**Colour mixing dispenser for children**

**Who and why**
- Schools and children's museums want a tabletop machine that shows how three primaries make a colour wheel.
- A child picks a colour, puts in a cup and gets dyed water of that colour.

**What it must do**
- Offer twelve colours from red, yellow and blue.
- Keep its workings in view. Children should see each primary go in, one after another.
- Give 15 to 25 mL at any fill level, within 20 s.
- Give 15 portions of one primary from a fill.
- Take cups up to 60 mm across and 65 mm high.
- Let an adult refill and remove the dye containers without tools.
- Catch 100 mL of spills and let them be emptied without tools.

**Safety**
- Nothing turns unless the machine is closed, and opening it stops the motion.
- When closed, no gap over 5 mm.
- The guard stays where a child leaves it, moves with 15 N or less and survives a 100 N pull on its grip.

**Limits**
- 400 mm wide, 260 mm deep and 580 mm high when closed.
- 6 kg empty.
- Runs on the customers' 12 V, 2 A plug supply, with its 5.5 x 2.1 mm plug.
- Indoor use, wiped down daily.

**Business**
- 100 a year.
- Works cost 450 euros at most. Tooling must pay back within three years.

**Maker**
- We are a small teaching-equipment firm with a general workshop for metal, wood and plastics, including computer-controlled machines. Local suppliers do moulding, casting, sheet work, printing, plating, springs and electronics.

---

## What twelve colours ask for

Twelve colours are three primaries, three 1:1 mixes and six 2:1 mixes. No portion needs more than two dyes. With about 18 mL in the cup, the smaller share is 6 mL, so a millilitre of stray dye shows. Fifteen portions of 20 mL need 300 mL a bottle.

## Moving the bottles, not the dye

Three fixed bottles are the obvious layout. At 62 mm diameter their outlets cannot all stand over a 60 mm cup, so hoses must lead to it. A 100 mm hose of 4 mm bore holds 1.3 mL (12.6 mm² x 100 mm), a fifth of the smaller share, and it drips into the next child's cup.

Instead the bottles ride on a turning carrier, each with its own valve directly underneath. The bottle in use comes to the front, 46 mm behind the case's face, and pours straight down. The child sees which primary is chosen.

The height stacks up as follows: grate at 28 mm, nozzles at 152, carrier at 182, bottle tops at 341, slip ring top at 443. The case is 512 mm high.

## Driving from above, wires down the middle

Six valve wires must reach the turntable. A loop of cable would be cheaper than a slip ring, but it would need a hard stop and limit the turn. The slip ring lets each move take the shortest way. It sits on the axis, and its wires run down a hollow shaft with a 5 mm bore.

That occupies the place above the shaft where a motor would go. A motor in the base would work, but out of sight. So a NEMA 17 stepper lies on its side above the bottles and drives through two equal mitre gears in full view.

The full turntable has about 3.3 g m² of inertia. Reaching 20 rpm (2.1 rad/s) in 0.1 s takes 0.07 N m, against the motor's 0.4 N m. A 120 degree index then takes about a second.

## Keeping the gears in mesh

A bent bracket is too flexible to set gear mesh. An aluminium steady, screwed to the motor's face, therefore carries a bush on the shaft just below the driven gear. A clip under the bush props much of the drive head's weight, and the bracket keeps the head upright.

At its foot the shaft sits in a spindle, in a self-aligning ball bearing. With a bearing below and a bush above, the shaft may lean slightly without binding.

## Pouring by gravity

The head is at most about 0.17 m of water, or 1.7 kPa. Pilot-operated valves need more, so the valves are direct acting, with a 1.6 mm orifice.

At half full the head is 0.10 m: 1.4 m/s x 2.0 mm² x 0.63 gives 1.8 mL/s, or 18 mL in 10 s. Open time sets the shares. Pumps or flow meters would hold the dose steady, but they add three more bought parts and wet passages to wash. The cost aim decides against them.

Each bottle stands in a pocket and plugs by a rubber grommet onto an acetal spigot. The spigot is also the hollow screw that holds the valve under the carrier. An arch 5 mm high across the bottle's base makes room for the grommet and the spigot's head.

## A door that stays where a child leaves it

The door slides up behind the front panel. A hinged door would swing into the child's space or the cup's. Counterweights would hold a sliding door, but two felt pads do it with no moving parts. Each is 4 mm thick and squeezed to 3.4 mm.

The handle sits low on the door, so the door rises until its lower edge is 77 mm above the grate. Shut, the door overlaps the opening by 3 mm at each side and 3.5 mm at the top. Magnets in door, lid and tray work reed switches, which tell the board to cut the motor's current. The tray's switch sits behind the base's front wall and is in series with the door's.

## Making a hundred a year

- **Case, door and grate:** 3 mm sheet, laser cut. A moulded clear case would need large tools that 100 a year cannot repay. Sheet asks for flat pieces with through cuts.
- **Base:** printed in PETG. One hollow piece holds the valves' recess, the bearing post, the screw columns and a kerb with spouts for drips. A solid block would alone exceed the 6 kg limit.
- **Bottles:** blow moulded in PETG. A stock bottle lacks the arch, so this is where tooling money goes. One mould serves all three tints.
- **Carrier, rails, tray and steady:** milled, with round inside corners.
- **Spindle, bearing housing, adapter, spigots, dial and handle feet:** turned.
- **Brackets and motor plate:** aluminium strip, cut and bent, with an inside radius of one thickness.
- **Shaft and handle:** stainless tube, ground to fit its bush, and stainless rod, bent.
- **Gears:** printed in nylon, with metal inserts for their set screws.
- **Control board:** made and soldered by the electronics supplier.
- **Bought:** motor, valves, slip ring, 12-way selector, bearing, bush, sensors, hinges, seals and screws.

## Putting it together

1. Fit spindle, shaft, bearing, carrier, clip, valves and spigots as one turntable, and screw it to the base's post. Plug on the bottles.
2. Build the motor, steady, adapter and gears on their bracket. Lower this head onto the shaft's clip, and tighten it with a 1 mm shim under the carrier's rim.
3. Feed the slip ring's wires down the shaft, push on its sleeve and connect the valves.
4. Fit door, rails and selector to the front, and cement the case on its floor.
5. Lower the works in and screw them to the back. Connect the board, then close its hatch.
6. Add tray, grate and lid.

## Check against the brief

- **Twelve colours, workings in view:** met in layout, with 12 dial positions and a clear case. The mixes are true only while the three levels are about equal, so all bottles should be topped up together. A run on one primary upsets them between fills: a 1:1 mix can then pour 23 to 10.
- **15 to 25 mL at any level:** missed. It is about 23 mL full and 18 mL half full, but only about 10 mL nearly empty. The board must reckon each bottle's level from its open times since the last fill and lengthen the pour to suit, which also keeps the mixes true. How it learns of a fill, and how high that fill went, is to be worked out.
- **Within 20 s:** to be tested. 10 s of pouring plus two moves of at most half a turn comes to about 13 s. Nearly empty, 15 mL at 1 mL/s takes 15 s, or about 18 s in all. The 2 s left must cover the slowing by the bottle's own valve and any error in the reckoned level.
- **15 portions a fill:** met. About 360 mL runs out, enough for 15 portions even at 23 mL each.
- **Cups 60 x 65 mm:** met. There is 77 mm of height and 70 mm between door and cup sensor. The stream falls some 59 mm to the rim of a 65 mm cup, so it may splash, which is to be tried. Nothing guides the cup to the middle; the grate needs a mark or stop for it.
- **Refilling and removal without tools:** met for emptied bottles, missed for full ones. A bottle has no shut-off of its own, so one pulled off full runs out. The outlet needs a self-closing valve that the spigot opens. Its form within the 5 mm arch is to be worked out, and how far it slows the pour is to be tested. A bottle under the drive must first be turned clear by hand.
- **Spills:** met for volume, with 114 x 69 x 19 mm, or 149 mL, below the grate. The tray slides out without tools but has no grip; dragging it by the grate is to be tried with wet hands.
- **Stops when opened:** to be tested, with the board's program. The lid's switch may open as late as 6 degrees, with the front edge 22 mm up. Its magnet and switch must be rearranged to stop the drive before a hand fits in, and the door's switching point measured too.
- **No gap over 5 mm:** met with the tray in, which leaves 0.5 mm under the door and at each of its own sides. With it out, 25.5 mm stands open under the shut door, so the tray's own switch keeps everything still. By estimate it opens within 25 mm of travel, while the tray, 78 mm deep, still fills the opening. Put in back to front, the tray keeps the machine still too.
- **Door stays, 15 N or less:** to be tested. The estimate is 4 to 10 N.
- **100 N pull:** pulled outwards, the handle sees 120 MPa (2,540 N mm / 21.2 mm³), under the 205 MPa or so at which stainless 304 yields. The door sees about 18 MPa, but the peak at its 4.5 mm screw holes has yet to be worked out and set against acrylic's strength of about 70 MPa. The upward pull and the cemented front are to be tested.
- **Size:** met. It is 360 mm wide, 235 mm deep from handle to hinges and 518 mm high over the hinges.
- **6 kg:** met by estimate, at about 4.5 kg.
- **12 V, 2 A:** met. The motor takes 5 W and one valve 3 W, which leaves 16 W for the board. The socket fits the 5.5 x 2.1 mm plug.
- **Daily wiping:** to be tested. Acrylic scratches, and alcohol cleaners can craze it at the cemented joints.
- **450 euros and tooling payback:** not costed. Sheet panels, one bottle mould and unmetered valves serve it; the slip ring and the milled pieces work against it. Before release, the parts must be priced, and the bottle mould spread over three years' 300 machines.

Gear backlash and run-out, together up to an estimated 3 degrees, move the nozzle 2 mm, which no cup notices.

The bottles' valves, the reckoning of levels, a lid switch that opens sooner and a mark or stop for the cup are still missing from the model below. The first three hold up its release.

design.py (build123d, millimetres) builds the pieces and their assembly, and ends with product, the parts list, where each made piece names the folder of its shop programs. Its other words: bodies: what moves as one, the first standing still; joins: how the copies of a body hold; joints: a tree, each at 0 in the pose drawn; holds_by: the pair that keeps a setting, or hand, or load; stops: copies that meet at the end of a range; couples: gears, screws, belts and cables; cables: drawn only; order: each copy with the way it comes from, and how far; show: about six seconds of the product at work; comes_out: pulls right out; carries: the load of its use; yearly: how many are made in a year; spec: the ratings, loads, sizes and flows of such a product. Part 1 of 2:

FILE: design.py
"""Colour mixing dispenser: three dye bottles ride on an indexing disc over a cup, inside a clear case."""
import math

from build123d import *


# Case
SHEET = 3  # thickness of all acrylic panels
CASE_W, CASE_D, CASE_H = 360, 208, 512
PANEL_H, SIDE_D = CASE_H - 2 * SHEET, CASE_D - 2 * SHEET
OPEN_W, OPEN_H = 124, 124
LID_LIP = 2  # the lid stands out at the front, to lift it by
HINGE_L, HINGE_PITCH, LEAF_W, LEAF_T, KNUCKLE_L, HINGE_PIN = 44, 240, 22, 3, 15, 2  # clear hinges on the rear edge
LID_MAGNET = (8 - CASE_W / 2, 12 - CASE_D)  # from the rear edge: at the front, over the reed switch that stops the motor
BAY_H, BAY_GAP = 100, 1

# Door and handle
DOOR_W, DOOR_R, DOOR_Z, DOOR_SHUT_Z = 130, 1, 102, 28.5
DOOR_H = 102
HANDLE_PITCH, HANDLE_UP, HANDLE_OUT, HANDLE_D, HANDLE_BEND = 101.6, 12.7, 20.5, 6, 9
FOOT_D, FOOT_TOP_D, FOOT_RIM, FOOT_H = 19, 7.5, 2, 11
FOOT_FLOOR, FOOT_BORE, HANDLE_TAP_DEPTH, HANDLE_DRILL_DEPTH = 2, 6.1, 6, 7.5  # the screws draw the rod into its feet
RAIL_L, RAIL_W, RAIL_T, REBATE = 178, 10, 10, 3.6  # door rails
PAD_L, PAD_W, PAD_T = 8, 3, 4  # friction pads of SAE F-3 wool felt
PAD_POCKET_L, PAD_POCKET_DEPTH, PAD_POCKET_R = 12, 2.8, 2  # leaves the felt squeezed by 15 %, about 4 N a pad
DOOR_MAGNET = (-DOOR_W / 2 + 7, 7)  # closes a reed switch when the door is shut

# Base; its origin is on the carrier's axis
AXIS_Y = 84
BASE_W, BASE_D, BASE_H, BASE_Y = 306, 127, 178, 78
BASE_WALL, DECK_T, POST_T, COLUMN = 2.5, 3, 4, 12  # hollow, with three screw columns on its rear wall
BASE_FRONT, BASE_BACK, DECK_Z = BASE_Y - AXIS_Y, BASE_Y + BASE_D - AXIS_Y, SHEET + BASE_H
RECESS_R, RECESS_DEPTH, POST_R = 70, 51, 26
KERB_H, FALL = 2, 2  # the recess's floor falls forward, in degrees, to a kerb
SPOUT_PITCH, SPOUT_L, SPOUT_W, SPOUT_WALL = 96, 10, 6, 2  # lead the parked valves' drips to the tray, either side of the cup
REED_PAD = (8, 2, 18)  # a flat behind the recess for the home switch
COLUMN_X = 138
BACK_SCREWS, BACK_HOLE_D = [(x, z) for x in (-COLUMN_X, COLUMN_X) for z in (25, 170)], 4.5  # x, z of screws through the back
HATCH_X, HATCH_Z, HATCH_W, HATCH_H, HATCH_R = 82, 123, 96, 72, 5  # at the back; the board comes out through it on the cover
HATCH_PITCH, COVER_W, COVER_H = 2 * (COLUMN_X - HATCH_X), 128, 82
HATCH_SCREWS = [(HATCH_X + s * HATCH_PITCH / 2, HATCH_Z) for s in (-1, 1)]
LEG_SCREWS_Y, LEG_SCREW_Z, LEG_PAD = (0, 10, 20), DECK_Z - 6.5, (11, 34, 16)
INLET_X, INLET_Z, INLET_W, INLET_H, INLET_DEPTH, INLET_WALL = 100, 60, 56, 38, 6, 2  # power pocket at the back
JACK_X, ROCKER_X, ROCKER_HOLE = INLET_X - 11, INLET_X + 11, (12.9, 19.2)
SENSOR_Z, SENSOR_L, BARREL_D, BARREL_HOLE = 57, 20, 8, 8.3  # the cup sensor looks at the stream; it and the socket have an M8 x 1 barrel
DECK_HOLE, DECK_HOLE_D = (132, 10), 15  # passes the 4-way JST plugs of motor and slip ring
DIAL_LEAD, DOOR_LEAD, LEAD_HOLE_D = (72, 76), (-72, 13), 12  # x, z of holes in the front wall; they pass a 3-way JST XH plug
LID_LEAD = (12, 13)  # y, z of a hole in the left wall

# Control board, on the inside of the hatch cover
BOARD_W, BOARD_L, BOARD_T, BOARD_R, BOARD_HOLE, BOARD_PITCH = 64, 88, 1.6, 2, 3.2, (55, 79)
STANDOFF_AF, STANDOFF_L = 5.5, 20  # the USB socket clears the base's column
PLUG_PITCH = {"PH": 2, "XH": 2.5, "VH": 3.96}  # JST series: supply and valves each have their own, so that their leads fit no other header
PLUGS = {"power": (26, -22, 90, "VH"), "motor": (26, 21, 90, "XH"), "valves": (26, -2, 90, "PH"), "lid": (-26, -20, 90, "XH"),  # x, y, turn and series
         "dial": (-17, -38, 0, "XH"), "cup": (-4.5, -38, 0, "XH"), "door": (6.5, -38, 0, "XH"), "home": (16.5, -38, 0, "XH"),
         "tray": (-26, -2, 90, "XH")}  # the board joins it in series with the door's

# Drip tray
TRAY_W, TRAY_D, TRAY_H = 123, BASE_Y, 25
TRAY_WALL, TRAY_FLOOR, TRAY_RIM = 4.5, 3, 2
TRAY_POCKET_R, TRAY_REBATE_R = 5.5, 3.5  # round inside corners
GRATE_PLAY, SLOT_W, SLOT_LEG, SLOT_LEGS, SLOT_ROWS, SLOT_PITCH = 0.3, 2, 14.4, 7, 3, 19.5
TRAY_MAGNET, TRAY_MAGNET_HOLE = (30, 12), 5.9  # x, z on the rear face; pressed in, since glue doesn't hold on HDPE

# Dial
DIAL_X, DIAL_Z, DIAL_D, DIAL_T, DIAL_GAP, KNOB_D, KNOB_H, DIAL_EDGE = 122, 137, 60, 6.35, 0.5, 19, 10, 0.5
DIAL_RECESS_D, DIAL_RECESS_H, DIAL_BORE, DIAL_BORE_H, DIAL_SCREW_H = 16, 4, 6.1, 12.5, 9.5
COLOURS, TICK_R, TICK_L, TICK_W, TICK_DEPTH = 12, 32, 5, 0.3, 0.3  # ticks round the dial
DOT_D, DOT_R, DOT_DEPTH = 2, 26, 0.3  # the dial's index
SELECTOR_D, SELECTOR_H, SELECTOR_SHAFT, SELECTOR_FLAT = 24, 9, 6, 1.5  # 12-way switch with a 6 mm D shaft
BUSHING_D, BUSHING_PITCH, BUSHING_L, LUG_D, LUG_R = 9, 0.75, 6.5, 2.5, 10  # M9 x 0.75 panel bushing

# Carrier and bottles
CARRIER_D, CARRIER_T, CARRIER_Z, CARRIER_POSE = 152.4, 12.7, DECK_Z + 1, 96
POCKET_D, POCKET_DEPTH, PORT_R, STATIONS = 63.5, 6.35, 38.1, 3
PORT_D, CENTRE_HOLE = 14.5, 8.2
KEYWAY_W, KEYWAY_L, KEYWAY_R, PORT_FLOOR = 20.4, 27, 3.5, 5  # a shallow seat under each port keeps its valve from turning
HUB_BORE_D, HUB_BORE_DEPTH = 9.5, 2.6  # the screws' heads lie sunk under the bottles
HOME_R = 71  # magnet opposite the red bottle
BOTTLE_D, BOTTLE_H, SHOULDER_R, NECK_D, NECK_H, OUTLET_D = 62, 152.4, 15, 25.4, 12.7, 12
BOTTLE_WALL, HEEL_R, NECK_R = 1, 3, 2  # round corners for blowing
PUNT_W, PUNT_TOP_W, PUNT_H, PUNT_R = 42, 24, 5, 6  # an arch across the base, in which grommet and spigot lie
GROMMET_BORE, GROMMET_D, GROMMET_LIP, GROMMET_GRIP = 8, 15, 1.5, 0.4  # seals the outlet; the bottle pulls off its spigot by hand

# Spigot: a hollow screw that draws the valve up into its seat, and takes the bottle; origin on the pocket's floor
THREAD_D, THREAD_PITCH, THREAD_L, RELIEF_D, RELIEF_L = 9.73, 0.907, 6, 8.4, 2  # G1/8 pipe thread
ORING_D, ORING_CORD, ORING_GAP = 10, 2, 1.55  # between the spigot's shank and the valve
SHANK_D, SHANK_L, SPIGOT_AF, SPIGOT_HEAD_H, SPIGOT_BORE, SPIGOT_EDGE = PORT_D - 0.2, PORT_FLOOR - ORING_GAP, 17, 3, 4.5, 0.6
NOSE_D, NOSE_Z = 8.6, PUNT_H + BOTTLE_WALL + GROMMET_LIP
BARB_D, BARB_Z, TIP_D, TIP_Z, DRAIN_W, DRAIN_DEPTH = 9.6, NOSE_Z + 1, 7.6, NOSE_Z + 3, 1.5, 2.5  # a slot drains the bottle down to its grommet

# Solenoid valve, normally closed, with a G1/8 female inlet
VALVE_W, VALVE_H, INLET_L, COIL, TAB, TAB_PITCH, NOZZLE_D, NOZZLE_H = 20, 26, 8, (18, 24, 16), (6, 0.5, 2.8), 6, 7, 5
ORIFICE_D, PLUNGER_D, PLUNGER_L, PLUNGER_Z, SEAT_Y, VALVE_LIFT = 1.6, 6, 20, -18, 4.5, 2
INLET_BORE, LINK_D, LINK_Z, CHAMBER_D, CHAMBER_L, NOZZLE_BORE = 6, 3.5, -12, 10, 5, 3

# Spindle and bearing housing under the carrier
DISC_D, DISC_T, HUB_D, HUB_H, SPINDLE_NECK_D, SPINDLE_NECK_H, JOURNAL_L, SPINDLE_EDGE = 38, 5, 20, 25, 10, 2, 6.7, 0.4
SOCKET_DEPTH, HUB_SCREW_R, HUB_SET_DOWN, JOURNAL_TAP_DEPTH = 12, 15, 8, 10
WINDOW_D, WINDOW_DOWN = 8, 17.5  # right through the hub: the valve leads drop into it from the shaft, and are drawn out with tweezers
BEARING_BORE, BEARING_D, BEARING_H, BEARING_INNER_D = 8, 22, 7, 12.5  # 108 self-aligning ball bearing: it follows the shaft by up to 3 degrees
SEAT_D, JOURNAL_D = BEARING_D + 0.02, BEARING_BORE + 0.005  # H7 with retaining compound; k5, clamped by screw and washer
WASHER_D, WASHER_BORE, WASHER_T = 12, 4.3, 1  # ISO 7093 M4
HOUSING_D, HOUSING_H, HOUSING_BORE, HOUSING_EDGE = 45, 12, 19, 0.5
HOUSING_SCREW_R, HOUSING_SCREW_TURNS = 17, (15, 90, 165)
HOUSING_SCREWS = [(HOUSING_SCREW_R * math.cos(a), HOUSING_SCREW_R * math.sin(a)) for a in map(math.radians, HOUSING_SCREW_TURNS)]
BEARING_Z = CARRIER_Z - HUB_H - SPINDLE_NECK_H - BEARING_H
HOUSING_Z = BEARING_Z + BEARING_H - HOUSING_H

# Brackets
STRIP_W, STRIP_T = 50.8, 3
LEG_X, LEG_H, SHELF_Z, SHELF_X = BASE_W / 2 + STRIP_T, 190.5, 358.5, 50
ARM_L, ARM_RISE, ARM_FOOT, WEB_X = 127, 79.4, 22.2, 101.6
FOOT_SCREWS = [(WEB_X + 15, y) for y in (-15, 15)]
SHELF_SCREWS = [(x, y) for x in (64, 80) for y in (-13, 13)]  # from below
PLATE_T, PLATE_W, PLATE_FOOT, PILOT_HOLE = 2, 42, 42, 22.3  # motor plate
LEG_SLOT, PLATE_SLOT = 2, 4  # travel in the slots of leg and motor plate, by which the carrier is set level

# Drive
MOTOR_X, MOTOR_Z, MOTOR_W, MOTOR_L = 46, 380.5, 42.3, 40
MOTOR_HOLES, PILOT_D, PILOT_H, MOTOR_SHAFT_D, MOTOR_SHAFT_L, MOTOR_TAP_DEPTH = 31, 22, 2, 5, 24, 5  # NEMA 17 face
MODULE, TEETH, PRESSURE_ANGLE, FACE_W, TOOTH_THINNING = 1.25, 30, 20, 6.5, 0.15
GEAR_FRONT, GEAR_BACK, GEAR_END, GEAR_SET, GEAR_HUB_D = 15.5, 22, 30, 26, 16  # measured from the cones' apex
GEAR_BORE_PLAY, FLAT, GEAR_INSERT_R = 0.3, 0.5, 7.7  # a flat and a set screw drive each hub
SHAFT_D, SHAFT_GROUND, SHAFT_EDGE = 8, 7.95, 0.5  # the fits' size, and what the tube is ground to
SHAFT_BORE, SHAFT_STUB = 5, 8  # the valve leads run inside; the stub above the gear takes the slip ring's sleeve
SHAFT_FOOT_Z, SHAFT_TOP_Z = CARRIER_Z - SOCKET_DEPTH, MOTOR_Z - GEAR_FRONT + SHAFT_STUB
SHAFT_L, SHAFT_TOP_FLAT = SHAFT_TOP_Z - SHAFT_FOOT_Z, SHAFT_STUB + GEAR_END - GEAR_FRONT + 0.5
COLLAR_D, COLLAR_L, ADAPTER_BORE_L, ADAPTER_EDGE = 12, 12, 21, 0.3
SPIGOT_L = GEAR_END - GEAR_FRONT

# Steady: it is screwed to the motor's face and carries the shaft's bush, so it alone sets the mesh. It lies between the driven gear
# and a clip on the shaft, which props the drive head; the bracket only keeps the head upright
STEADY_W, STEADY_T, STEADY_FILLET, CHEEK_T, CHEEK_W, CHEEK_H, CHEEK_HOLE = 16, 5, 6.5, 4, 40, 18.5, 3.2
STEADY_END, STEADY_Z = MOTOR_X - PLATE_T, MOTOR_Z - GEAR_END - 0.1
CHEEK_HOLES = [(s * MOTOR_HOLES / 2, MOTOR_Z - MOTOR_HOLES / 2 - STEADY_Z) for s in (-1, 1)]  # y, z of the motor's lower screws
BUSH_HOLE, BUSH_D, BUSH_L, BUSH_BORE, BUSH_FLANGE_D, BUSH_FLANGE_T = 10, 10.04, 4.5, 8.03, 15, 1
ECLIP_D, ECLIP_T, ECLIP_GAP, GROOVE_D, GROOVE_W = 14, 0.9, 6.1, 7, 0.95  # DIN 6799, size 7
GROOVE_Z = STEADY_Z - STEADY_T - BUSH_FLANGE_T - ECLIP_T

# Slip ring: a 22 mm capsule
RING_D, RING_H, RING_PROUD, FLANGE_D, FLANGE_T, FLANGE_GAP = 22, 19, 5, 44.5, 2.5, 2.5
RING_SCREWS, RING_SCREW_R, RING_HOLE_D, RING_ROTOR_D, RING_ROTOR_L = 3, 17.5, 5.4, 7.8, 9
RING_Z = SHELF_Z + ARM_RISE - STRIP_T
RING_ROTOR_Z = RING_Z + STRIP_T + RING_PROUD - RING_H - RING_ROTOR_L
SLEEVE_D, SLEEVE_BORE, SLEEVE_GRIP = 10, 7, 7  # a hose stretched over shaft and rotor turns the one with the other
SLEEVE_L = RING_ROTOR_Z - SHAFT_TOP_Z + 2 * SLEEVE_GRIP

# Small standard parts
M3, M3_CORE, M3_CLEAR, M4, M4_CORE, M4_CLEAR = 3, 2.5, 3.4, 4, 3.3, 4.5
M3_BUTTON, M3_FLANGED, M4_BUTTON, M3_CAP = (5.7, 1.65), (6.9, 1.65), (7.6, 2.2), (5.5, 3)
SMALL_WASHER, WIDE_WASHER, M4_WASHER = (7, 3.2, 0.5), (9, 3.2, 0.8), (9, 4.3, 0.8)
INSERT_L, INSERT_HOLE_DEPTH = 6, 8
MAGNET_D, MAGNET_H, MAGNET_HOLE = 6, 3, 6.3
REED, WIRE_D = (16, 4, 3), 1.1
SUPPLY_WIRE_D = 1.7  # AWG 22, for the crimps of the JST VH plug
CLIP_PAD, CLIP_OUT, CLIP_BORE, CLIP_W = 10, 5, 7.5, 3
SEAT_PLAY = 0.5

UP = (Align.CENTER, Align.CENTER, Align.MIN)
DOWN = (Align.CENTER, Align.CENTER, Align.MAX)
FROM_EDGE = (Align.CENTER, Align.MIN)


def zigzag(row):
    """The centre line of one slot in the grate."""
    y = (row - (SLOT_ROWS - 1) / 2) * SLOT_PITCH
    return [((k - SLOT_LEGS / 2) * SLOT_LEG, y + (k % 2 - 0.5) * SLOT_LEG) for k in range(SLOT_LEGS + 1)]


def bent_strip(corners, thickness, width):
    """A strip whose middle runs through corners (x, z), bent at an inside radius of one thickness."""
    with BuildPart() as strip:
        with BuildSketch(Plane.XZ):
            with BuildLine():
                FilletPolyline(*corners, radius=1.5 * thickness)
            trace(line_width=thickness)
        extrude(amount=width / 2, both=True)
    return strip.part


# ---- Case

def make_floor():
    with BuildPart() as floor:
        Box(CASE_W, CASE_D, SHEET, align=(Align.CENTER, Align.MIN, Align.MIN))
    return floor.part


def make_front():
    dial = (DIAL_X, DIAL_Z - SHEET)
    with BuildPart() as front:
        with BuildSketch():
            Rectangle(CASE_W, PANEL_H, align=FROM_EDGE)
            Rectangle(OPEN_W, OPEN_H, align=FROM_EDGE, mode=Mode.SUBTRACT)
            with Locations(dial):
                Circle((BUSHING_D + 0.3) / 2, mode=Mode.SUBTRACT)
                with Locations((0, LUG_R)):
                    Circle((LUG_D + SEAT_PLAY) / 2, mode=Mode.SUBTRACT)
        extrude(amount=SHEET)
        with BuildSketch(Plane.XY.offset(SHEET)):
            with Locations(dial), PolarLocations(TICK_R + TICK_L / 2, COLOURS):
                Rectangle(TICK_L, TICK_W)
        extrude(amount=-TICK_DEPTH, mode=Mode.SUBTRACT)
    return front.part


def make_back():
    with BuildPart() as back:
        with BuildSketch():
            Rectangle(CASE_W, PANEL_H, align=FROM_EDGE)
            with Locations((INLET_X, INLET_Z - SHEET)):
                RectangleRounded(INLET_W, INLET_H, SHEET, mode=Mode.SUBTRACT)
            with Locations((HATCH_X, HATCH_Z - SHEET)):
                RectangleRounded(HATCH_W, HATCH_H, HATCH_R, mode=Mode.SUBTRACT)
            with Locations(*[(x, z - SHEET) for x, z in BACK_SCREWS + HATCH_SCREWS]):
                Circle(BACK_HOLE_D / 2, mode=Mode.SUBTRACT)
        extrude(amount=SHEET)
    return back.part


def make_cover():
    with BuildPart() as cover:
        with BuildSketch():
            RectangleRounded(COVER_W, COVER_H, HATCH_R)
            with GridLocations(HATCH_PITCH, 0, 2, 1):
                Circle(BACK_HOLE_D / 2, mode=Mode.SUBTRACT)
            with GridLocations(*BOARD_PITCH[::-1], 2, 2):
                Circle(M3_CLEAR / 2, mode=Mode.SUBTRACT)
        extrude(amount=SHEET)
    return cover.part


def make_side():
    with BuildPart() as side:
        Box(SIDE_D, PANEL_H, SHEET, align=(Align.CENTER, Align.MIN, Align.MIN))
    return side.part


def make_lid():
    with BuildPart() as lid:
        with BuildSketch():
            Rectangle(CASE_W, CASE_D + LID_LIP, align=(Align.CENTER, Align.MAX))
            with Locations(LID_MAGNET):
                Circle(MAGNET_HOLE / 2, mode=Mode.SUBTRACT)
        extrude(amount=SHEET)
    return lid.part


def make_bay_wall():
    with BuildPart() as wall:
        with BuildSketch():
            Rectangle(BASE_Y - SHEET - BAY_GAP, BAY_H, align=Align.MIN)
            with Locations((0, DOOR_SHUT_Z - SHEET)):  # the step carries the rail and stops the door
                Rectangle(RAIL_T, BAY_H, align=Align.MIN, mode=Mode.SUBTRACT)
        extrude(amount=SHEET)
    return wall.part


def make_door():
    with BuildPart() as door:
        with BuildSketch():
            RectangleRounded(DOOR_W, DOOR_H, DOOR_R, align=FROM_EDGE)
            with Locations((0, HANDLE_UP)), GridLocations(HANDLE_PITCH, 0, 2, 1):
                Circle(M4_CLEAR / 2, mode=Mode.SUBTRACT)
            with Locations(DOOR_MAGNET):
                Circle(MAGNET_HOLE / 2, mode=Mode.SUBTRACT)
        extrude(amount=SHEET)
    return door.part


def make_rail():
    with BuildPart() as rail:
        Box(RAIL_L, RAIL_W, RAIL_T, align=(Align.CENTER, Align.MIN, Align.MAX))
        Box(RAIL_L, 2 * REBATE, REBATE, align=DOWN, mode=Mode.SUBTRACT)
        with BuildSketch():
            RectangleRounded(PAD_POCKET_L, 2 * REBATE, PAD_POCKET_R)
        extrude(amount=-REBATE - PAD_POCKET_DEPTH, mode=Mode.SUBTRACT)
    return rail.part


def make_pad():
    with BuildPart() as pad:
        Box(PAD_L, PAD_W, PAD_T, align=UP)
    return pad.part


def make_handle():
    x = HANDLE_PITCH / 2
    with BuildPart() as handle:
        with BuildLine(Plane.XZ):
            FilletPolyline((-x, FOOT_FLOOR), (-x, HANDLE_OUT), (x, HANDLE_OUT), (x, FOOT_FLOOR), radius=HANDLE_BEND)
        with BuildSketch(Plane((-x, 0, FOOT_FLOOR))):
            Circle(HANDLE_D / 2)
        sweep()
        with Locations((0, 0, FOOT_FLOOR)), GridLocations(HANDLE_PITCH, 0, 2, 1):
            Cylinder(M4 / 2, HANDLE_TAP_DEPTH, align=UP, mode=Mode.SUBTRACT)
            Cylinder(M4_CORE / 2, HANDLE_DRILL_DEPTH, align=UP, mode=Mode.SUBTRACT)
    return handle.part


def make_foot():
    with BuildPart() as foot:
        Cylinder(FOOT_D / 2, FOOT_RIM, align=UP)
        with Locations((0, 0, FOOT_RIM)):
            Cone(FOOT_D / 2, FOOT_TOP_D / 2, FOOT_H - FOOT_RIM, align=UP)
        with Locations((0, 0, FOOT_H)):
            CounterBoreHole(M4_CLEAR / 2, FOOT_BORE / 2, FOOT_H - FOOT_FLOOR)
    return foot.part

def make_dial():
    with BuildPart() as dial:
        Cylinder(DIAL_D / 2, DIAL_T, align=UP)
        Cylinder(KNOB_D / 2, DIAL_T + KNOB_H, align=UP)
        rims = dial.edges().filter_by(GeomType.CIRCLE)
        chamfer([*rims.group_by(SortBy.RADIUS)[-1], rims.sort_by(Axis.Z)[-1]], DIAL_EDGE)
        Cylinder(DIAL_RECESS_D / 2, DIAL_RECESS_H, align=UP, mode=Mode.SUBTRACT)
        Cylinder(DIAL_BORE / 2, DIAL_BORE_H, align=UP, mode=Mode.SUBTRACT)
        with Locations(Location((0, 0, DIAL_SCREW_H), (90, 0, 0))):
            Cylinder(M3 / 2, KNOB_D, align=UP, mode=Mode.SUBTRACT)
        with Locations((0, DOT_R, DIAL_T)):
            Hole(DOT_D / 2, DOT_DEPTH)
    return dial.part


def make_tray():
    with BuildPart() as tray:
        Box(TRAY_W, TRAY_D, TRAY_H, align=UP)
        with BuildSketch(Plane.XY.offset(TRAY_H)):
            RectangleRounded(TRAY_W - 2 * TRAY_WALL, TRAY_D - 2 * TRAY_WALL, TRAY_POCKET_R)
        extrude(amount=TRAY_FLOOR - TRAY_H, mode=Mode.SUBTRACT)
        with BuildSketch(Plane.XY.offset(TRAY_H)):
            RectangleRounded(TRAY_W - 2 * TRAY_RIM, TRAY_D - 2 * TRAY_RIM, TRAY_REBATE_R)
        extrude(amount=-SHEET, mode=Mode.SUBTRACT)
        with Locations(Location((TRAY_MAGNET[0], TRAY_D / 2, TRAY_MAGNET[1]), (-90, 0, 0))):
            Hole(TRAY_MAGNET_HOLE / 2, MAGNET_H)
    return tray.part

def make_grate():
    inset = 2 * (TRAY_RIM + GRATE_PLAY)
    with BuildPart() as grate:
        with BuildSketch():
            RectangleRounded(TRAY_W - inset, TRAY_D - inset, TRAY_REBATE_R)
            for row in range(SLOT_ROWS):
                half = SLOT_W / math.sqrt(2)
                Polygon(*[(x, y - half) for x, y in zigzag(row)], *[(x, y + half) for x, y in zigzag(row)[::-1]], align=None, mode=Mode.SUBTRACT)
        extrude(amount=SHEET)
    return grate.part


# ---- Base

def make_base():
    insert_r, post_top, floor = (M3 + 1) / 2, HOUSING_Z - SHEET, BASE_H - RECESS_DEPTH - KERB_H
    with BuildPart() as base:
        with Locations((0, BASE_FRONT + BASE_D / 2)):
            Box(BASE_W, BASE_D, BASE_H, align=UP)
        with BuildPart(mode=Mode.SUBTRACT):  # the recess in which the valves travel round the post
            Cylinder(RECESS_R, BASE_H, align=UP)
            Cylinder(POST_R, post_top, align=UP, mode=Mode.SUBTRACT)
            split(bisect_by=Plane((0, BASE_FRONT + BASE_WALL, floor)).rotated((FALL, 0, 0)))
        with Locations((0, BASE_FRONT + BASE_WALL / 2)):  # the kerb
            Box(BASE_W, BASE_WALL, floor + KERB_H, align=UP)
        with BuildPart(mode=Mode.SUBTRACT):  # the room inside
            with Locations((0, BASE_FRONT + BASE_D / 2)):
                Box(BASE_W - 2 * BASE_WALL, BASE_D - 2 * BASE_WALL, BASE_H - DECK_T, align=UP)
            with Locations((0, 0, floor - DECK_T)):
                Cylinder(RECESS_R + BASE_WALL, BASE_H, align=UP, mode=Mode.SUBTRACT)
            Cylinder(POST_R - BASE_WALL, post_top - POST_T, align=UP)
            split(bisect_by=Plane.XZ.offset(-BASE_FRONT - BASE_WALL), keep=Keep.BOTTOM)
        with Locations(*[(x, y, post_top) for x, y in HOUSING_SCREWS]):
            Hole(M3_CLEAR / 2, POST_T)
        with Locations(Location((0, BASE_FRONT + BASE_WALL, floor), (FALL, 0, 0))), GridLocations(SPOUT_PITCH, 0, 2, 1):
            with Locations((0, -BASE_WALL / 2)):
                Box(SPOUT_W + 2 * SPOUT_WALL, SPOUT_L, 2 * KERB_H, align=(Align.CENTER, Align.MAX, Align.CENTER))
            Box(SPOUT_W, 3 * SPOUT_L, 2 * KERB_H, align=UP, mode=Mode.SUBTRACT)
        with Locations((0, RECESS_R + BASE_WALL, BASE_H - DECK_T)):
            Box(*REED_PAD, align=DOWN)
        # columns and the bracket's pad take heat-set inserts
        with Locations(*[(x, BASE_BACK - COLUMN / 2) for x in (-COLUMN_X, COLUMN_X - HATCH_PITCH, COLUMN_X)]):
            Box(COLUMN, COLUMN, BASE_H, align=UP)
        with Locations(*[Location((x, BASE_BACK, z - SHEET), (-90, 0, 0)) for x, z in BACK_SCREWS + HATCH_SCREWS]):
            Hole(insert_r, INSERT_HOLE_DEPTH)
        with Locations((BASE_W / 2, BASE_FRONT, BASE_H)):
            Box(*LEG_PAD, align=(Align.MAX, Align.MIN, Align.MAX))
        with Locations(*[Location((BASE_W / 2, y, LEG_SCREW_Z - SHEET), (0, 90, 0)) for y in LEG_SCREWS_Y]):
            Hole((M4 + 1) / 2, INSERT_HOLE_DEPTH)
        # power pocket, with sides that slope so as to print without support
        for more, depth, mode in (BASE_WALL, INLET_DEPTH + INLET_WALL, Mode.ADD), (0, INLET_DEPTH, Mode.SUBTRACT):
            with BuildSketch(Plane.XZ.offset(-BASE_BACK)):
                with Locations((INLET_X, INLET_Z - SHEET)):
                    Rectangle(INLET_W + 4 * more, INLET_H + 4 * more)
            extrude(amount=depth, taper=45, mode=mode)
        with BuildSketch(Plane.XZ.offset(INLET_DEPTH - BASE_BACK)):
            with Locations((JACK_X, INLET_Z - SHEET)):
                Circle(BARREL_HOLE / 2)
            with Locations((ROCKER_X, INLET_Z - SHEET)):
                Rectangle(*ROCKER_HOLE)
        extrude(amount=INLET_WALL, mode=Mode.SUBTRACT)
        with BuildSketch(Plane.XZ.offset(-BASE_BACK)):
            with Locations((HATCH_X, HATCH_Z - SHEET)):
                RectangleRounded(HATCH_W, HATCH_H, HATCH_R)
        extrude(amount=BASE_WALL, mode=Mode.SUBTRACT)
        # holes for the cup sensor and the leads
        with BuildSketch(Plane.XZ.offset(-BASE_FRONT)):
            with Locations((0, SENSOR_Z - SHEET)):
                Circle(BARREL_HOLE / 2)
            with Locations(*[(x, z - SHEET) for x, z in (DIAL_LEAD, DOOR_LEAD)]):
                Circle(LEAD_HOLE_D / 2)
        extrude(amount=-BASE_WALL, mode=Mode.SUBTRACT)
        with Locations(Location((-BASE_W / 2, LID_LEAD[0], LID_LEAD[1] - SHEET), (0, -90, 0))):
            Hole(LEAD_HOLE_D / 2, BASE_WALL)
        with Locations((*DECK_HOLE, BASE_H)):
            Hole(DECK_HOLE_D / 2, DECK_T)
    return base.part


def make_board():
    with BuildPart() as board:
        with BuildSketch():
            RectangleRounded(BOARD_W, BOARD_L, BOARD_R)
            with GridLocations(*BOARD_PITCH, 2, 2):
                Circle(BOARD_HOLE / 2, mode=Mode.SUBTRACT)
        extrude(amount=BOARD_T)
    return board.part


# ---- Turntable

def make_carrier():
    with BuildPart() as carrier:
        Cylinder(CARRIER_D / 2, CARRIER_T, align=UP)
        Hole(CENTRE_HOLE / 2)
        with Locations((0, 0, CARRIER_T)), PolarLocations(PORT_R, STATIONS):
            CounterBoreHole(PORT_D / 2, POCKET_D / 2, POCKET_DEPTH)
        with Locations((0, 0, CARRIER_T - POCKET_DEPTH)), PolarLocations(HUB_SCREW_R, STATIONS):
            CounterBoreHole(M3_CLEAR / 2, HUB_BORE_D / 2, HUB_BORE_DEPTH)
        with BuildSketch(), PolarLocations(PORT_R, STATIONS):
            RectangleRounded(KEYWAY_W, KEYWAY_L, KEYWAY_R)
        extrude(amount=CARRIER_T - POCKET_DEPTH - PORT_FLOOR, mode=Mode.SUBTRACT)
        with Locations((-HOME_R, 0)):
            Cylinder(MAGNET_HOLE / 2, MAGNET_H, align=UP, mode=Mode.SUBTRACT)
    return carrier.part


def bottle_body(inset=0):
    """The bottle as a solid, smaller all round by inset, but full height at the neck."""
    r, neck, shoulder = BOTTLE_D / 2 - inset, NECK_D / 2 - inset, BOTTLE_H - NECK_H - inset
    with BuildPart() as body:
        with BuildSketch(Plane.XZ) as half:
            Polygon((0, inset), (r, inset), (r, shoulder), (neck, shoulder), (neck, BOTTLE_H), (0, BOTTLE_H), align=None)
            for corner, radius in ((r, shoulder), SHOULDER_R - inset), ((neck, shoulder), NECK_R + inset):
                fillet(half.vertices().sort_by_distance(corner)[0], radius)
        revolve(axis=Axis.Z)
        with BuildSketch(Plane.YZ) as punt:
            side = [(BOTTLE_D, -1), (BOTTLE_D, inset), (PUNT_W / 2, inset), (PUNT_TOP_W / 2, PUNT_H + inset)]
            Polygon(*side, *[(-y, z) for y, z in side[::-1]], align=None)
            fillet(punt.vertices().filter_by_position(Axis.X, -r, r), PUNT_R)
        extrude(amount=BOTTLE_D, both=True, mode=Mode.SUBTRACT)
        fillet(body.faces().sort_by(SortBy.AREA)[-1].edges().filter_by_position(Axis.Z, 0, 2 * PUNT_H), HEEL_R - inset)
    return body.part


def make_bottle():
    with BuildPart() as bottle:
        add(bottle_body())
        add(bottle_body(BOTTLE_WALL), mode=Mode.SUBTRACT)
        Cylinder(OUTLET_D / 2, PUNT_H + BOTTLE_WALL, align=UP, mode=Mode.SUBTRACT)
    return bottle.part


def make_spigot():
    end, relief = -PORT_FLOOR - THREAD_L, -SHANK_L - RELIEF_L
    outside = [(THREAD_D - 2 * SPIGOT_EDGE, end), (THREAD_D, end + SPIGOT_EDGE), (THREAD_D, relief), (RELIEF_D, relief), (RELIEF_D, -SHANK_L),
               (SHANK_D, -SHANK_L), (SHANK_D, 0), (NOSE_D, 0), (NOSE_D, NOSE_Z), (BARB_D, BARB_Z), (TIP_D, TIP_Z)]
    with BuildPart() as spigot:
        with BuildSketch(Plane.XZ):
            Polygon((0, end), *[(d / 2, z) for d, z in outside], (0, TIP_Z), align=None)
        revolve(axis=Axis.Z)
        with BuildSketch():
            RegularPolygon(SPIGOT_AF / 2, 6, major_radius=False)
        extrude(amount=SPIGOT_HEAD_H)
        Hole(SPIGOT_BORE / 2)
        with Locations((0, 0, TIP_Z)):
            Box(SPIGOT_AF, DRAIN_W, DRAIN_DEPTH, align=DOWN, mode=Mode.SUBTRACT)
    return spigot.part


def make_housing():
    with BuildPart() as housing:
        Cylinder(HOUSING_D / 2, HOUSING_H, align=UP)
        chamfer(housing.edges().filter_by(GeomType.CIRCLE), HOUSING_EDGE)
        with Locations((0, 0, HOUSING_H)):
            CounterBoreHole(HOUSING_BORE / 2, SEAT_D / 2, BEARING_H)
        chamfer(housing.faces().sort_by(Axis.Z)[-1].inner_wires()[0].edges(), HOUSING_EDGE)
        with Locations(*HOUSING_SCREWS):
            Hole(M3 / 2)
    return housing.part


def make_spindle():
    shoulder = HUB_H + SPINDLE_NECK_H
    with BuildPart() as spindle:
        Cylinder(DISC_D / 2, DISC_T, align=DOWN)
        Cylinder(HUB_D / 2, HUB_H, align=DOWN)
        Cylinder(SPINDLE_NECK_D / 2, shoulder, align=DOWN)
        Cylinder(JOURNAL_D / 2, shoulder + JOURNAL_L, align=DOWN)
        rims = spindle.edges().filter_by(GeomType.CIRCLE)
        chamfer([*rims.group_by(SortBy.RADIUS)[-1], rims.sort_by(Axis.Z)[0]], SPINDLE_EDGE)
        Hole(M4_CORE / 2)
        with Locations((0, 0, -shoulder - JOURNAL_L)):
            Cylinder(M4 / 2, JOURNAL_TAP_DEPTH, align=UP, mode=Mode.SUBTRACT)
        Hole(SHAFT_D / 2, SOCKET_DEPTH)
        Hole(SHAFT_BORE / 2, WINDOW_DOWN)
        with Locations(Location((0, 0, -WINDOW_DOWN), (90, 0, 0))):
            Hole(WINDOW_D / 2)
        with PolarLocations(HUB_SCREW_R, STATIONS):
            Hole(M3 / 2)
        with Locations(Location((0, 0, -HUB_SET_DOWN), (0, 90, 0))):
            Cylinder(M4 / 2, HUB_D, align=UP, mode=Mode.SUBTRACT)
    return spindle.part


def make_shaft():
    with BuildPart() as shaft:
        Cylinder(SHAFT_GROUND / 2, SHAFT_L, align=UP)
        chamfer(shaft.edges().sort_by(Axis.Z)[-1], SHAFT_EDGE)
        Hole(SHAFT_BORE / 2)
        with BuildSketch(Plane.XY.offset(GROOVE_Z - SHAFT_FOOT_Z)):
            Circle(SHAFT_D / 2)
            Circle(GROOVE_D / 2, mode=Mode.SUBTRACT)
        extrude(amount=GROOVE_W, mode=Mode.SUBTRACT)
        for start, length in (0, SOCKET_DEPTH), (SHAFT_L - SHAFT_TOP_FLAT, SHAFT_TOP_FLAT):
            with Locations((SHAFT_D / 2, 0, start)):
                Box(2 * FLAT, SHAFT_D, length, align=UP, mode=Mode.SUBTRACT)
    return shaft.part


# ---- Drive

def make_gear():
    """A straight mitre gear that hangs below its cone's apex."""
    pitch_r = MODULE * TEETH / 2
    cone = pitch_r * math.sqrt(2)  # cone distance, and the pitch radius of the equivalent spur gear
    toe = 1 - FACE_W / cone
    tip = MODULE / math.sqrt(2)
    alpha = math.radians(PRESSURE_ANGLE)

    def flank(r):
        at = math.acos(cone * math.cos(alpha) / r)
        half = (math.pi * MODULE / 2 + TOOTH_THINNING) / (2 * cone) + math.tan(at) - at - math.tan(alpha) + alpha
        return Vector(r * math.cos(half) - cone, r * math.sin(half))

    with BuildPart() as gap:
        for size in (toe - 0.1, 1.1):
            with BuildSketch(Plane((pitch_r * size, 0, -pitch_r * size), x_dir=(1, 0, 1), z_dir=(-1, 0, 1))):
                with BuildLine():
                    side = [flank(cone + h * MODULE) * size for h in (-1.25, 0, 1.2)]
                    ThreePointArc(*side)
                    mirror(about=Plane.XZ)
                    for end in side[0], side[-1]:
                        Line(end, (end.X, -end.Y))
                make_face()
        loft(ruled=True)
    with BuildPart() as gear:
        with BuildSketch(Plane.XZ):
            Polygon((0, -GEAR_END), (GEAR_HUB_D / 2, -GEAR_END), (GEAR_HUB_D / 2, -GEAR_BACK), (2 * pitch_r - GEAR_BACK, -GEAR_BACK),
                    (pitch_r + tip, tip - pitch_r), (toe * (pitch_r + tip), toe * (tip - pitch_r)),
                    (2 * toe * pitch_r - GEAR_FRONT, -GEAR_FRONT), (0, -GEAR_FRONT), align=None)
        revolve(axis=Axis.Z)
        with PolarLocations(0, TEETH, start_angle=90 / TEETH):  # a quarter pitch off the flat, so that two like gears mesh
            add(gap.part, mode=Mode.SUBTRACT)
        with BuildSketch():
            Circle((SHAFT_D + GEAR_BORE_PLAY) / 2)
            split(bisect_by=Plane.YZ.offset((SHAFT_D + GEAR_BORE_PLAY) / 2 - FLAT), keep=Keep.BOTTOM)
        extrude(amount=-GEAR_END, mode=Mode.SUBTRACT)
        with Locations(Location((0, 0, -GEAR_SET), (0, 90, 0))):
            Cylinder((M3 + 1) / 2, GEAR_HUB_D, align=UP, mode=Mode.SUBTRACT)  # for a heat-set insert
    return gear.part


def make_adapter():
    with BuildPart() as adapter:
        Cylinder(COLLAR_D / 2, COLLAR_L, align=DOWN)
        Cylinder(SHAFT_D / 2, SPIGOT_L, align=UP)
        ends = adapter.edges().filter_by(GeomType.CIRCLE).sort_by(Axis.Z)
        chamfer([ends[0], ends[-1]], ADAPTER_EDGE)
        with Locations((0, 0, -COLLAR_L)):
            Cylinder(MOTOR_SHAFT_D / 2, ADAPTER_BORE_L, align=UP, mode=Mode.SUBTRACT)
        with Locations((SHAFT_D / 2, 0)):
            Box(2 * FLAT, SHAFT_D, SPIGOT_L, align=UP, mode=Mode.SUBTRACT)
        with Locations(Location((0, 0, -COLLAR_L / 2), (0, 90, 0))):
            Cylinder(M3 / 2, COLLAR_D, align=UP, mode=Mode.SUBTRACT)
        with Locations(Location((0, 0, GEAR_END - GEAR_SET), (0, 90, 0))):  # the gear's screw passes through to the motor's flat
            Cylinder(M3_CLEAR / 2, SHAFT_D, align=UP, mode=Mode.SUBTRACT)
    return adapter.part


def make_motor_bracket():
    """Origin on the carrier's axis, level with the top of the shelf."""
    mid = STRIP_T / 2
    with BuildPart() as bracket:
        add(bent_strip([(SHELF_X, -mid), (LEG_X - mid, -mid), (LEG_X - mid, -LEG_H)], STRIP_T, STRIP_W))
        with Locations(*FOOT_SCREWS):
            Hole(M3_CLEAR / 2)
        with Locations(*SHELF_SCREWS):
            Hole(M3 / 2)
        with BuildSketch(Plane.YZ.offset(LEG_X)), Locations(*[(y, LEG_SCREW_Z - SHELF_Z) for y in LEG_SCREWS_Y]):
            SlotCenterToCenter(LEG_SLOT, M4_CLEAR, rotation=90)
        extrude(amount=-STRIP_T, mode=Mode.SUBTRACT)
    return bracket.part


def make_ring_bracket():
    """Origin on the carrier's axis, level with the underside of the foot."""
    mid = STRIP_T / 2
    with BuildPart() as bracket:
        add(bent_strip([(WEB_X - ARM_L, ARM_RISE - mid), (WEB_X - mid, ARM_RISE - mid), (WEB_X - mid, mid), (WEB_X + ARM_FOOT, mid)], STRIP_T, STRIP_W))
        Hole((RING_D + SEAT_PLAY) / 2)
        with Locations(*FOOT_SCREWS, *PolarLocations(RING_SCREW_R, RING_SCREWS)):
            Hole(M3 / 2)
    return bracket.part


def make_motor_plate():
    """Origin at the middle of the motor's face."""
    mid, foot = PLATE_T / 2, SHELF_Z - STRIP_T - MOTOR_Z
    with BuildPart() as plate:
        add(bent_strip([(-mid, PLATE_W / 2), (-mid, foot - mid), (PLATE_FOOT, foot - mid)], PLATE_T, PLATE_W))
        with BuildSketch(Plane.YZ):
            Circle(PILOT_HOLE / 2)
            with GridLocations(MOTOR_HOLES, MOTOR_HOLES, 2, 2):
                Circle(M3_CLEAR / 2)
        extrude(amount=-PLATE_T, mode=Mode.SUBTRACT)
        with BuildSketch(Plane.XY.offset(foot)), Locations(*[(x - MOTOR_X, y) for x, y in SHELF_SCREWS]):
            SlotCenterToCenter(PLATE_SLOT, M3_CLEAR)
        extrude(amount=-PLATE_T, mode=Mode.SUBTRACT)
    return plate.part

def make_steady():
    """Origin on the shaft's axis, on the face under the driven gear."""
    cheek = STEADY_END - CHEEK_T
    with BuildPart() as steady:
        with BuildSketch() as plan:
            Circle(STEADY_W / 2)
            Rectangle(cheek, STEADY_W, align=(Align.MIN, Align.CENTER))
            with Locations((cheek, 0)):
                Rectangle(CHEEK_T, CHEEK_W, align=(Align.MIN, Align.CENTER))
            fillet(plan.vertices().sort_by_distance((cheek, 0))[:2], STEADY_FILLET)
        extrude(amount=-STEADY_T)
        with Locations((cheek + CHEEK_T / 2, 0)):
            Box(CHEEK_T, CHEEK_W, CHEEK_H, align=UP)
        Hole(BUSH_HOLE / 2)
        with Locations(*[Location((STEADY_END, y, z), (0, 90, 0)) for y, z in CHEEK_HOLES]):
            Hole(CHEEK_HOLE / 2, CHEEK_T)
    return steady.part


# ---- Bought parts

def make_ring(outside, bore, height, align=UP):
    with BuildPart() as ring:
        Cylinder(outside / 2, height, align=align)
        if bore:
            Hole(bore / 2)
    return ring.part


def make_screw(d, length, head_d, head_h):
    with BuildPart() as screw:
        Cylinder(d / 2, length, align=DOWN)
        Cylinder(head_d / 2, head_h, align=UP)
    return screw.part


def make_bush(d, bore, length, flange_d, flange_t, flanges=1):
    """A bush, spacer or grommet that reaches down from under its flange."""
    with BuildPart() as bush:
        Cylinder(d / 2, length, align=DOWN)
        with Locations(*[(0, 0, z) for z in (0, -length - flange_t)[:flanges]]):
            Cylinder(flange_d / 2, flange_t, align=UP)
        Hole(bore / 2)
    return bush.part


def make_clip():
    """A stick-on mount for leads that run along x; its tie is drawn before it is pulled tight"""
    with BuildPart() as clip:
        Box(CLIP_PAD, CLIP_PAD, 1, align=UP)
        with BuildSketch(Plane.YZ), Locations((0, CLIP_OUT)):
            Circle(CLIP_BORE / 2 + 1)
            Circle(CLIP_BORE / 2, mode=Mode.SUBTRACT)
        extrude(amount=CLIP_W / 2, both=True)
    return clip.part

def make_leaf(with_pin):
    """Half a hinge about x: the one with the pin has the outer knuckles, the other the middle one."""
    with BuildPart() as leaf:
        Box(HINGE_L, LEAF_W, LEAF_T, align=(Align.CENTER, Align.MAX, Align.MAX))
        Cylinder(LEAF_T, HINGE_L, rotation=(0, 90, 0))
        room = 2 * LEAF_T + SEAT_PLAY
        if with_pin:
            Box(KNUCKLE_L + SEAT_PLAY, room, room, mode=Mode.SUBTRACT)
        else:
            with GridLocations(HINGE_L + KNUCKLE_L, 0, 2, 1):
                Box(HINGE_L, room, room, mode=Mode.SUBTRACT)
        Cylinder(HINGE_PIN / 2 + (0 if with_pin else 0.05), HINGE_L, rotation=(0, 90, 0), mode=Mode.ADD if with_pin else Mode.SUBTRACT)
    return leaf.part


def make_eclip():
    with BuildPart() as clip:
        add(make_ring(ECLIP_D, GROOVE_D, ECLIP_T))
        Box(ECLIP_D, ECLIP_GAP, ECLIP_T, align=(Align.MIN, Align.CENTER, Align.MIN), mode=Mode.SUBTRACT)
    return clip.part


def make_nut(d, across_flats, height):
    with BuildPart() as nut:
        with BuildSketch():
            RegularPolygon(across_flats / 2, 6, major_radius=False)
            Circle(d / 2, mode=Mode.SUBTRACT)
        extrude(amount=height)
    return nut.part


def make_d_shaft(d, length, flat, flat_length, inside):
    """A shaft that stands length above z = 0 and reaches inside below it, with a flat toward +x."""
    with BuildPart() as shaft:
        with Locations((0, 0, length)):
            Cylinder(d / 2, length + inside, align=DOWN)
            with Locations((d / 2, 0)):
                Box(2 * flat, d, flat_length, align=DOWN, mode=Mode.SUBTRACT)
    return shaft.part


def make_motor():
    with BuildPart() as motor:
        Box(MOTOR_W, MOTOR_W, MOTOR_L, align=DOWN)
        chamfer(motor.edges().filter_by(Axis.Z), 1)
        Cylinder(PILOT_D / 2, PILOT_H, align=UP)
        Hole((MOTOR_SHAFT_D + 0.06) / 2, MOTOR_L - 5)
        with GridLocations(MOTOR_HOLES, MOTOR_HOLES, 2, 2):
            Hole(M3 / 2, MOTOR_TAP_DEPTH)
    return motor.part


def make_slip_ring():
    """Origin level with the underside of the arm."""
    top = STRIP_T + RING_PROUD
    with BuildPart() as ring:
        with Locations((0, 0, top)):
            Cylinder(RING_D / 2, RING_H, align=DOWN)
        with Locations((0, 0, -FLANGE_GAP)):
            Cylinder(FLANGE_D / 2, FLANGE_T, align=DOWN)
        with PolarLocations(RING_SCREW_R, RING_SCREWS):
            Hole(RING_HOLE_D / 2)
        with Locations((0, 0, top - RING_H)):
            Cylinder((RING_ROTOR_D + 0.1) / 2, RING_ROTOR_L, align=UP, mode=Mode.SUBTRACT)
    return ring.part


def make_valve():
    """Origin on the inlet's face; the coil points to +y, and its tabs to -x."""
    with BuildPart() as valve:
        Box(VALVE_W, VALVE_W, VALVE_H, align=DOWN)
        with Locations((0, (VALVE_W + COIL[1]) / 2, PLUNGER_Z)):
            Box(*COIL)
            with Locations((-(COIL[0] + TAB[0]) / 2, 0)), GridLocations(0, TAB_PITCH, 1, 2):
                Box(*TAB)
        Cylinder(NOZZLE_D / 2, VALVE_H + NOZZLE_H, align=DOWN)
        # inlet, chamber, plunger guide, orifice and outlet
        CounterBoreHole(INLET_BORE / 2, THREAD_D / 2, INLET_L, -LINK_Z)
        with Locations(Location((0, 0, LINK_Z), (-90, 0, 0))):
            Cylinder(LINK_D / 2, SEAT_Y + LINK_D, align=UP, mode=Mode.SUBTRACT)
        with Locations(Location((0, SEAT_Y, PLUNGER_Z), (-90, 0, 0))):
            Cylinder(CHAMBER_D / 2, CHAMBER_L, align=UP, mode=Mode.SUBTRACT)
            Cylinder((PLUNGER_D + 0.1) / 2, PLUNGER_L + VALVE_LIFT, align=UP, mode=Mode.SUBTRACT)
            Cylinder(ORIFICE_D / 2, SEAT_Y, align=DOWN, mode=Mode.SUBTRACT)
        with Locations((0, 0, PLUNGER_Z + NOZZLE_BORE / 2)):
            Cylinder(NOZZLE_BORE / 2, VALVE_H, align=DOWN, mode=Mode.SUBTRACT)
    return valve.part


def make_selector():
    """Origin on the face that bears behind the panel."""
    with BuildPart() as switch:
        Cylinder(SELECTOR_D / 2, SELECTOR_H, align=DOWN)
        Cylinder(BUSHING_D / 2, BUSHING_L, align=UP)
        with Locations((0, LUG_R)):
            Cylinder(LUG_D / 2, 2, align=UP)
        Hole((SELECTOR_SHAFT + 0.1) / 2, BUSHING_L)
    return switch.part


def make_oring():
    with BuildPart() as ring:
        Torus((ORING_D + ORING_CORD) / 2, ORING_CORD / 2)
    return ring.part


def make_jack():
    with BuildPart() as jack:
        add(make_screw(BARREL_D, 8, 10, 2))
        Cylinder(3.25, 13, align=DOWN)
        Hole(2.85, 8)
    return jack.part


def make_rocker():
    with BuildPart() as rocker:
        Box(21, 15, 2, align=UP)
        Box(16.6, 10, 5, align=UP)
        Box(19, 12.7, 11, align=DOWN)
        Box(7.8, 4.8, 17, align=DOWN)
    return rocker.part


def make_reed():
    with BuildPart() as reed:
        Box(*REED, align=UP)
    return reed.part


# ---- Places

TO_FRONT, TO_BACK, TO_RIGHT, TO_LEFT, OVER = Rot(90, 0, 0), Rot(-90, 0, 0), Rot(0, 90, 0), Rot(0, -90, 0), Rot(180, 0, 0)
EDGEWISE = Location(Plane.YZ)
axis = Pos(0, AXIS_Y, 0)
rotor = axis * Pos(Z=CARRIER_Z) * Rot(Z=CARRIER_POSE)
ports = [rotor * place for place in PolarLocations(PORT_R, STATIONS)]  # red, blue, yellow
bottles = [port * Pos(Z=CARRIER_T - POCKET_DEPTH) for port in ports]
valves = [place * Pos(Z=-PORT_FLOOR) for place in bottles]
hub_posts = [place * Pos(HUB_SCREW_R - PORT_R, 0, -HUB_BORE_DEPTH) for place in bottles]
shelf = axis * Pos(Z=SHELF_Z)
shelf_posts = [shelf * Pos(x, y, -STRIP_T - PLATE_T) * OVER for x, y in SHELF_SCREWS]
steady = axis * Pos(Z=STEADY_Z)
slip_ring = axis * Pos(Z=RING_Z)
ring_posts = [slip_ring * place * OVER for place in PolarLocations(RING_SCREW_R, RING_SCREWS)]
housing_posts = [axis * Pos(x, y, HOUSING_Z - POST_T) * OVER for x, y in HOUSING_SCREWS]
motor_face = axis * Pos(MOTOR_X, 0, MOTOR_Z) * TO_LEFT
driver = axis * Pos(Z=MOTOR_Z) * TO_LEFT
driven = rotor * Pos(Z=MOTOR_Z - CARRIER_Z)
door = Pos(0, 2 * SHEET, DOOR_Z) * TO_FRONT
handle_feet = [door * Pos(s * HANDLE_PITCH / 2, HANDLE_UP) for s in (-1, 1)]
rails = [Location(Plane((s * OPEN_W / 2, SHEET, DOOR_SHUT_Z + RAIL_L / 2), x_dir=(0, 0, -s), z_dir=(0, -1, 0))) for s in (-1, 1)]
selector = Pos(DIAL_X, SHEET, DIAL_Z) * TO_FRONT
dial = selector * Pos(Z=SHEET + DIAL_GAP)
board = Pos(HATCH_X, CASE_D - STANDOFF_L, HATCH_Z) * TO_FRONT * Rot(Z=90)
board_posts = [board * place for place in GridLocations(*BOARD_PITCH, 2, 2)]
cover_posts = [place * OVER * Pos(Z=STANDOFF_L + SHEET) for place in board_posts]
back_posts = [axis * Pos(x, BASE_BACK, z) * TO_BACK for x, z in BACK_SCREWS]
hatch_posts = [axis * Pos(x, BASE_BACK, z) * TO_BACK for x, z in HATCH_SCREWS]
leg_posts = [axis * Pos(BASE_W / 2, y, LEG_SCREW_Z) * TO_RIGHT for y in LEG_SCREWS_Y]
jack = axis * Pos(JACK_X, BASE_BACK - INLET_DEPTH, INLET_Z) * TO_BACK
rocker = axis * Pos(ROCKER_X, BASE_BACK - INLET_DEPTH, INLET_Z) * TO_BACK * Rot(Z=90)
cup_sensor = Pos(0, BASE_Y, SENSOR_Z) * TO_FRONT
home_reed = axis * Pos(0, RECESS_R + BASE_WALL + REED_PAD[1] / 2, DECK_Z - DECK_T - REED[0] / 2) * TO_BACK * Rot(Z=90)  # end on to its magnet
door_reed = Pos(-OPEN_W / 2 - SHEET, SHEET + RAIL_T + REED[1] / 2, DOOR_SHUT_Z) * TO_LEFT
tray_reed = Pos(TRAY_MAGNET[0] + REED[0] / 2, BASE_Y + BASE_WALL, SHEET + TRAY_MAGNET[1]) * TO_BACK  # one end behind the magnet; centred on it, it wouldn't close
lid = Pos(0, CASE_D, CASE_H - SHEET)
hinges = [Pos(s * HINGE_PITCH / 2, CASE_D + LEAF_T, CASE_H + LEAF_T) for s in (-1, 1)]
lid_reed = lid * Pos(SHEET - CASE_W / 2, LID_MAGNET[1], -2 - REED[0] / 2) * TO_RIGHT
leg_clips = [axis * Pos(BASE_W / 2, DECK_HOLE[1], z) * TO_LEFT for z in (SHELF_Z - 40, DECK_Z + 40)]
arm_clip = slip_ring * Pos(WEB_X - STRIP_T, 20, -25) * TO_LEFT
side_clips = [lid_reed * Pos(X=down) for down in (40, 450)]


def set_screw(tip, d, length):
    """A set screw that comes from +x and bears at tip."""
    return tip * Pos(X=length) * TO_RIGHT * make_ring(d, 0, length, DOWN)


if __name__ == "__main__":
    side, bay_wall, rail, pad, bottle, gear = make_side(), make_bay_wall(), make_rail(), make_pad(), make_bottle(), make_gear()
    valve, plunger, oring, reed = make_valve(), make_ring(PLUNGER_D, 0, PLUNGER_L), make_oring(), make_reed()
    magnet, nut = make_ring(MAGNET_D, 0, MAGNET_H), make_nut(BARREL_D, 13, 4)
    insert, button = make_ring(M3 + 1, M3, INSERT_L, DOWN), make_screw(M3, 6, *M3_BUTTON)
    foot, spigot, clip = make_foot(), make_spigot(), make_clip()
    washer, wide_washer, m4_washer = make_ring(*SMALL_WASHER), make_ring(*WIDE_WASHER), make_ring(*M4_WASHER)
    grommet = make_bush(OUTLET_D + GROMMET_GRIP, GROMMET_BORE, BOTTLE_WALL, GROMMET_D, GROMMET_LIP, flanges=2)
    assembly = Compound(children=[
        Location() * make_floor(),  # Floor-1
        Pos(0, SHEET, SHEET) * TO_FRONT * make_front(),  # Front-1
        Pos(0, CASE_D, SHEET) * TO_FRONT * make_back(),  # Back-1
        *[Pos(x, CASE_D / 2, SHEET) * EDGEWISE * side for x in (-CASE_W / 2, CASE_W / 2 - SHEET)],  # Side
        lid * make_lid(),  # Lid-1
        *[place * TO_BACK * Rot(Z=180) * make_leaf(True) for place in hinges],  # Hinge
        *[place * make_leaf(False) for place in hinges],  # Hinge leaf
        *[Pos(x, SHEET, SHEET) * EDGEWISE * bay_wall for x in (-OPEN_W / 2 - SHEET, OPEN_W / 2)],  # Bay wall
        *[place * rail for place in rails],  # Rail
        *[place * Pos(0, PAD_W / 2, -REBATE - PAD_POCKET_DEPTH) * pad for place in rails],  # Felt pad
        door * make_door(),  # Door-1
        door * Pos(0, HANDLE_UP, SHEET) * make_handle(),  # Handle-1
        *[place * Pos(Z=SHEET) * foot for place in handle_feet],  # Handle foot
        *[place * OVER * m4_washer for place in handle_feet],  # Handle washer
        *[place * OVER * Pos(Z=M4_WASHER[2]) * make_screw(M4, 10, *M4_BUTTON) for place in handle_feet],  # M4 button screw
        door * Pos(*DOOR_MAGNET) * magnet,  # Magnet-1
        door_reed * reed,  # Reed switch-1
        selector * make_selector(),  # Selector-1
        selector * Rot(Z=-90) * make_d_shaft(SELECTOR_SHAFT, SHEET + DIAL_GAP + DIAL_BORE_H - 1, SELECTOR_FLAT, 8, BUSHING_L),  # Selector shaft-1
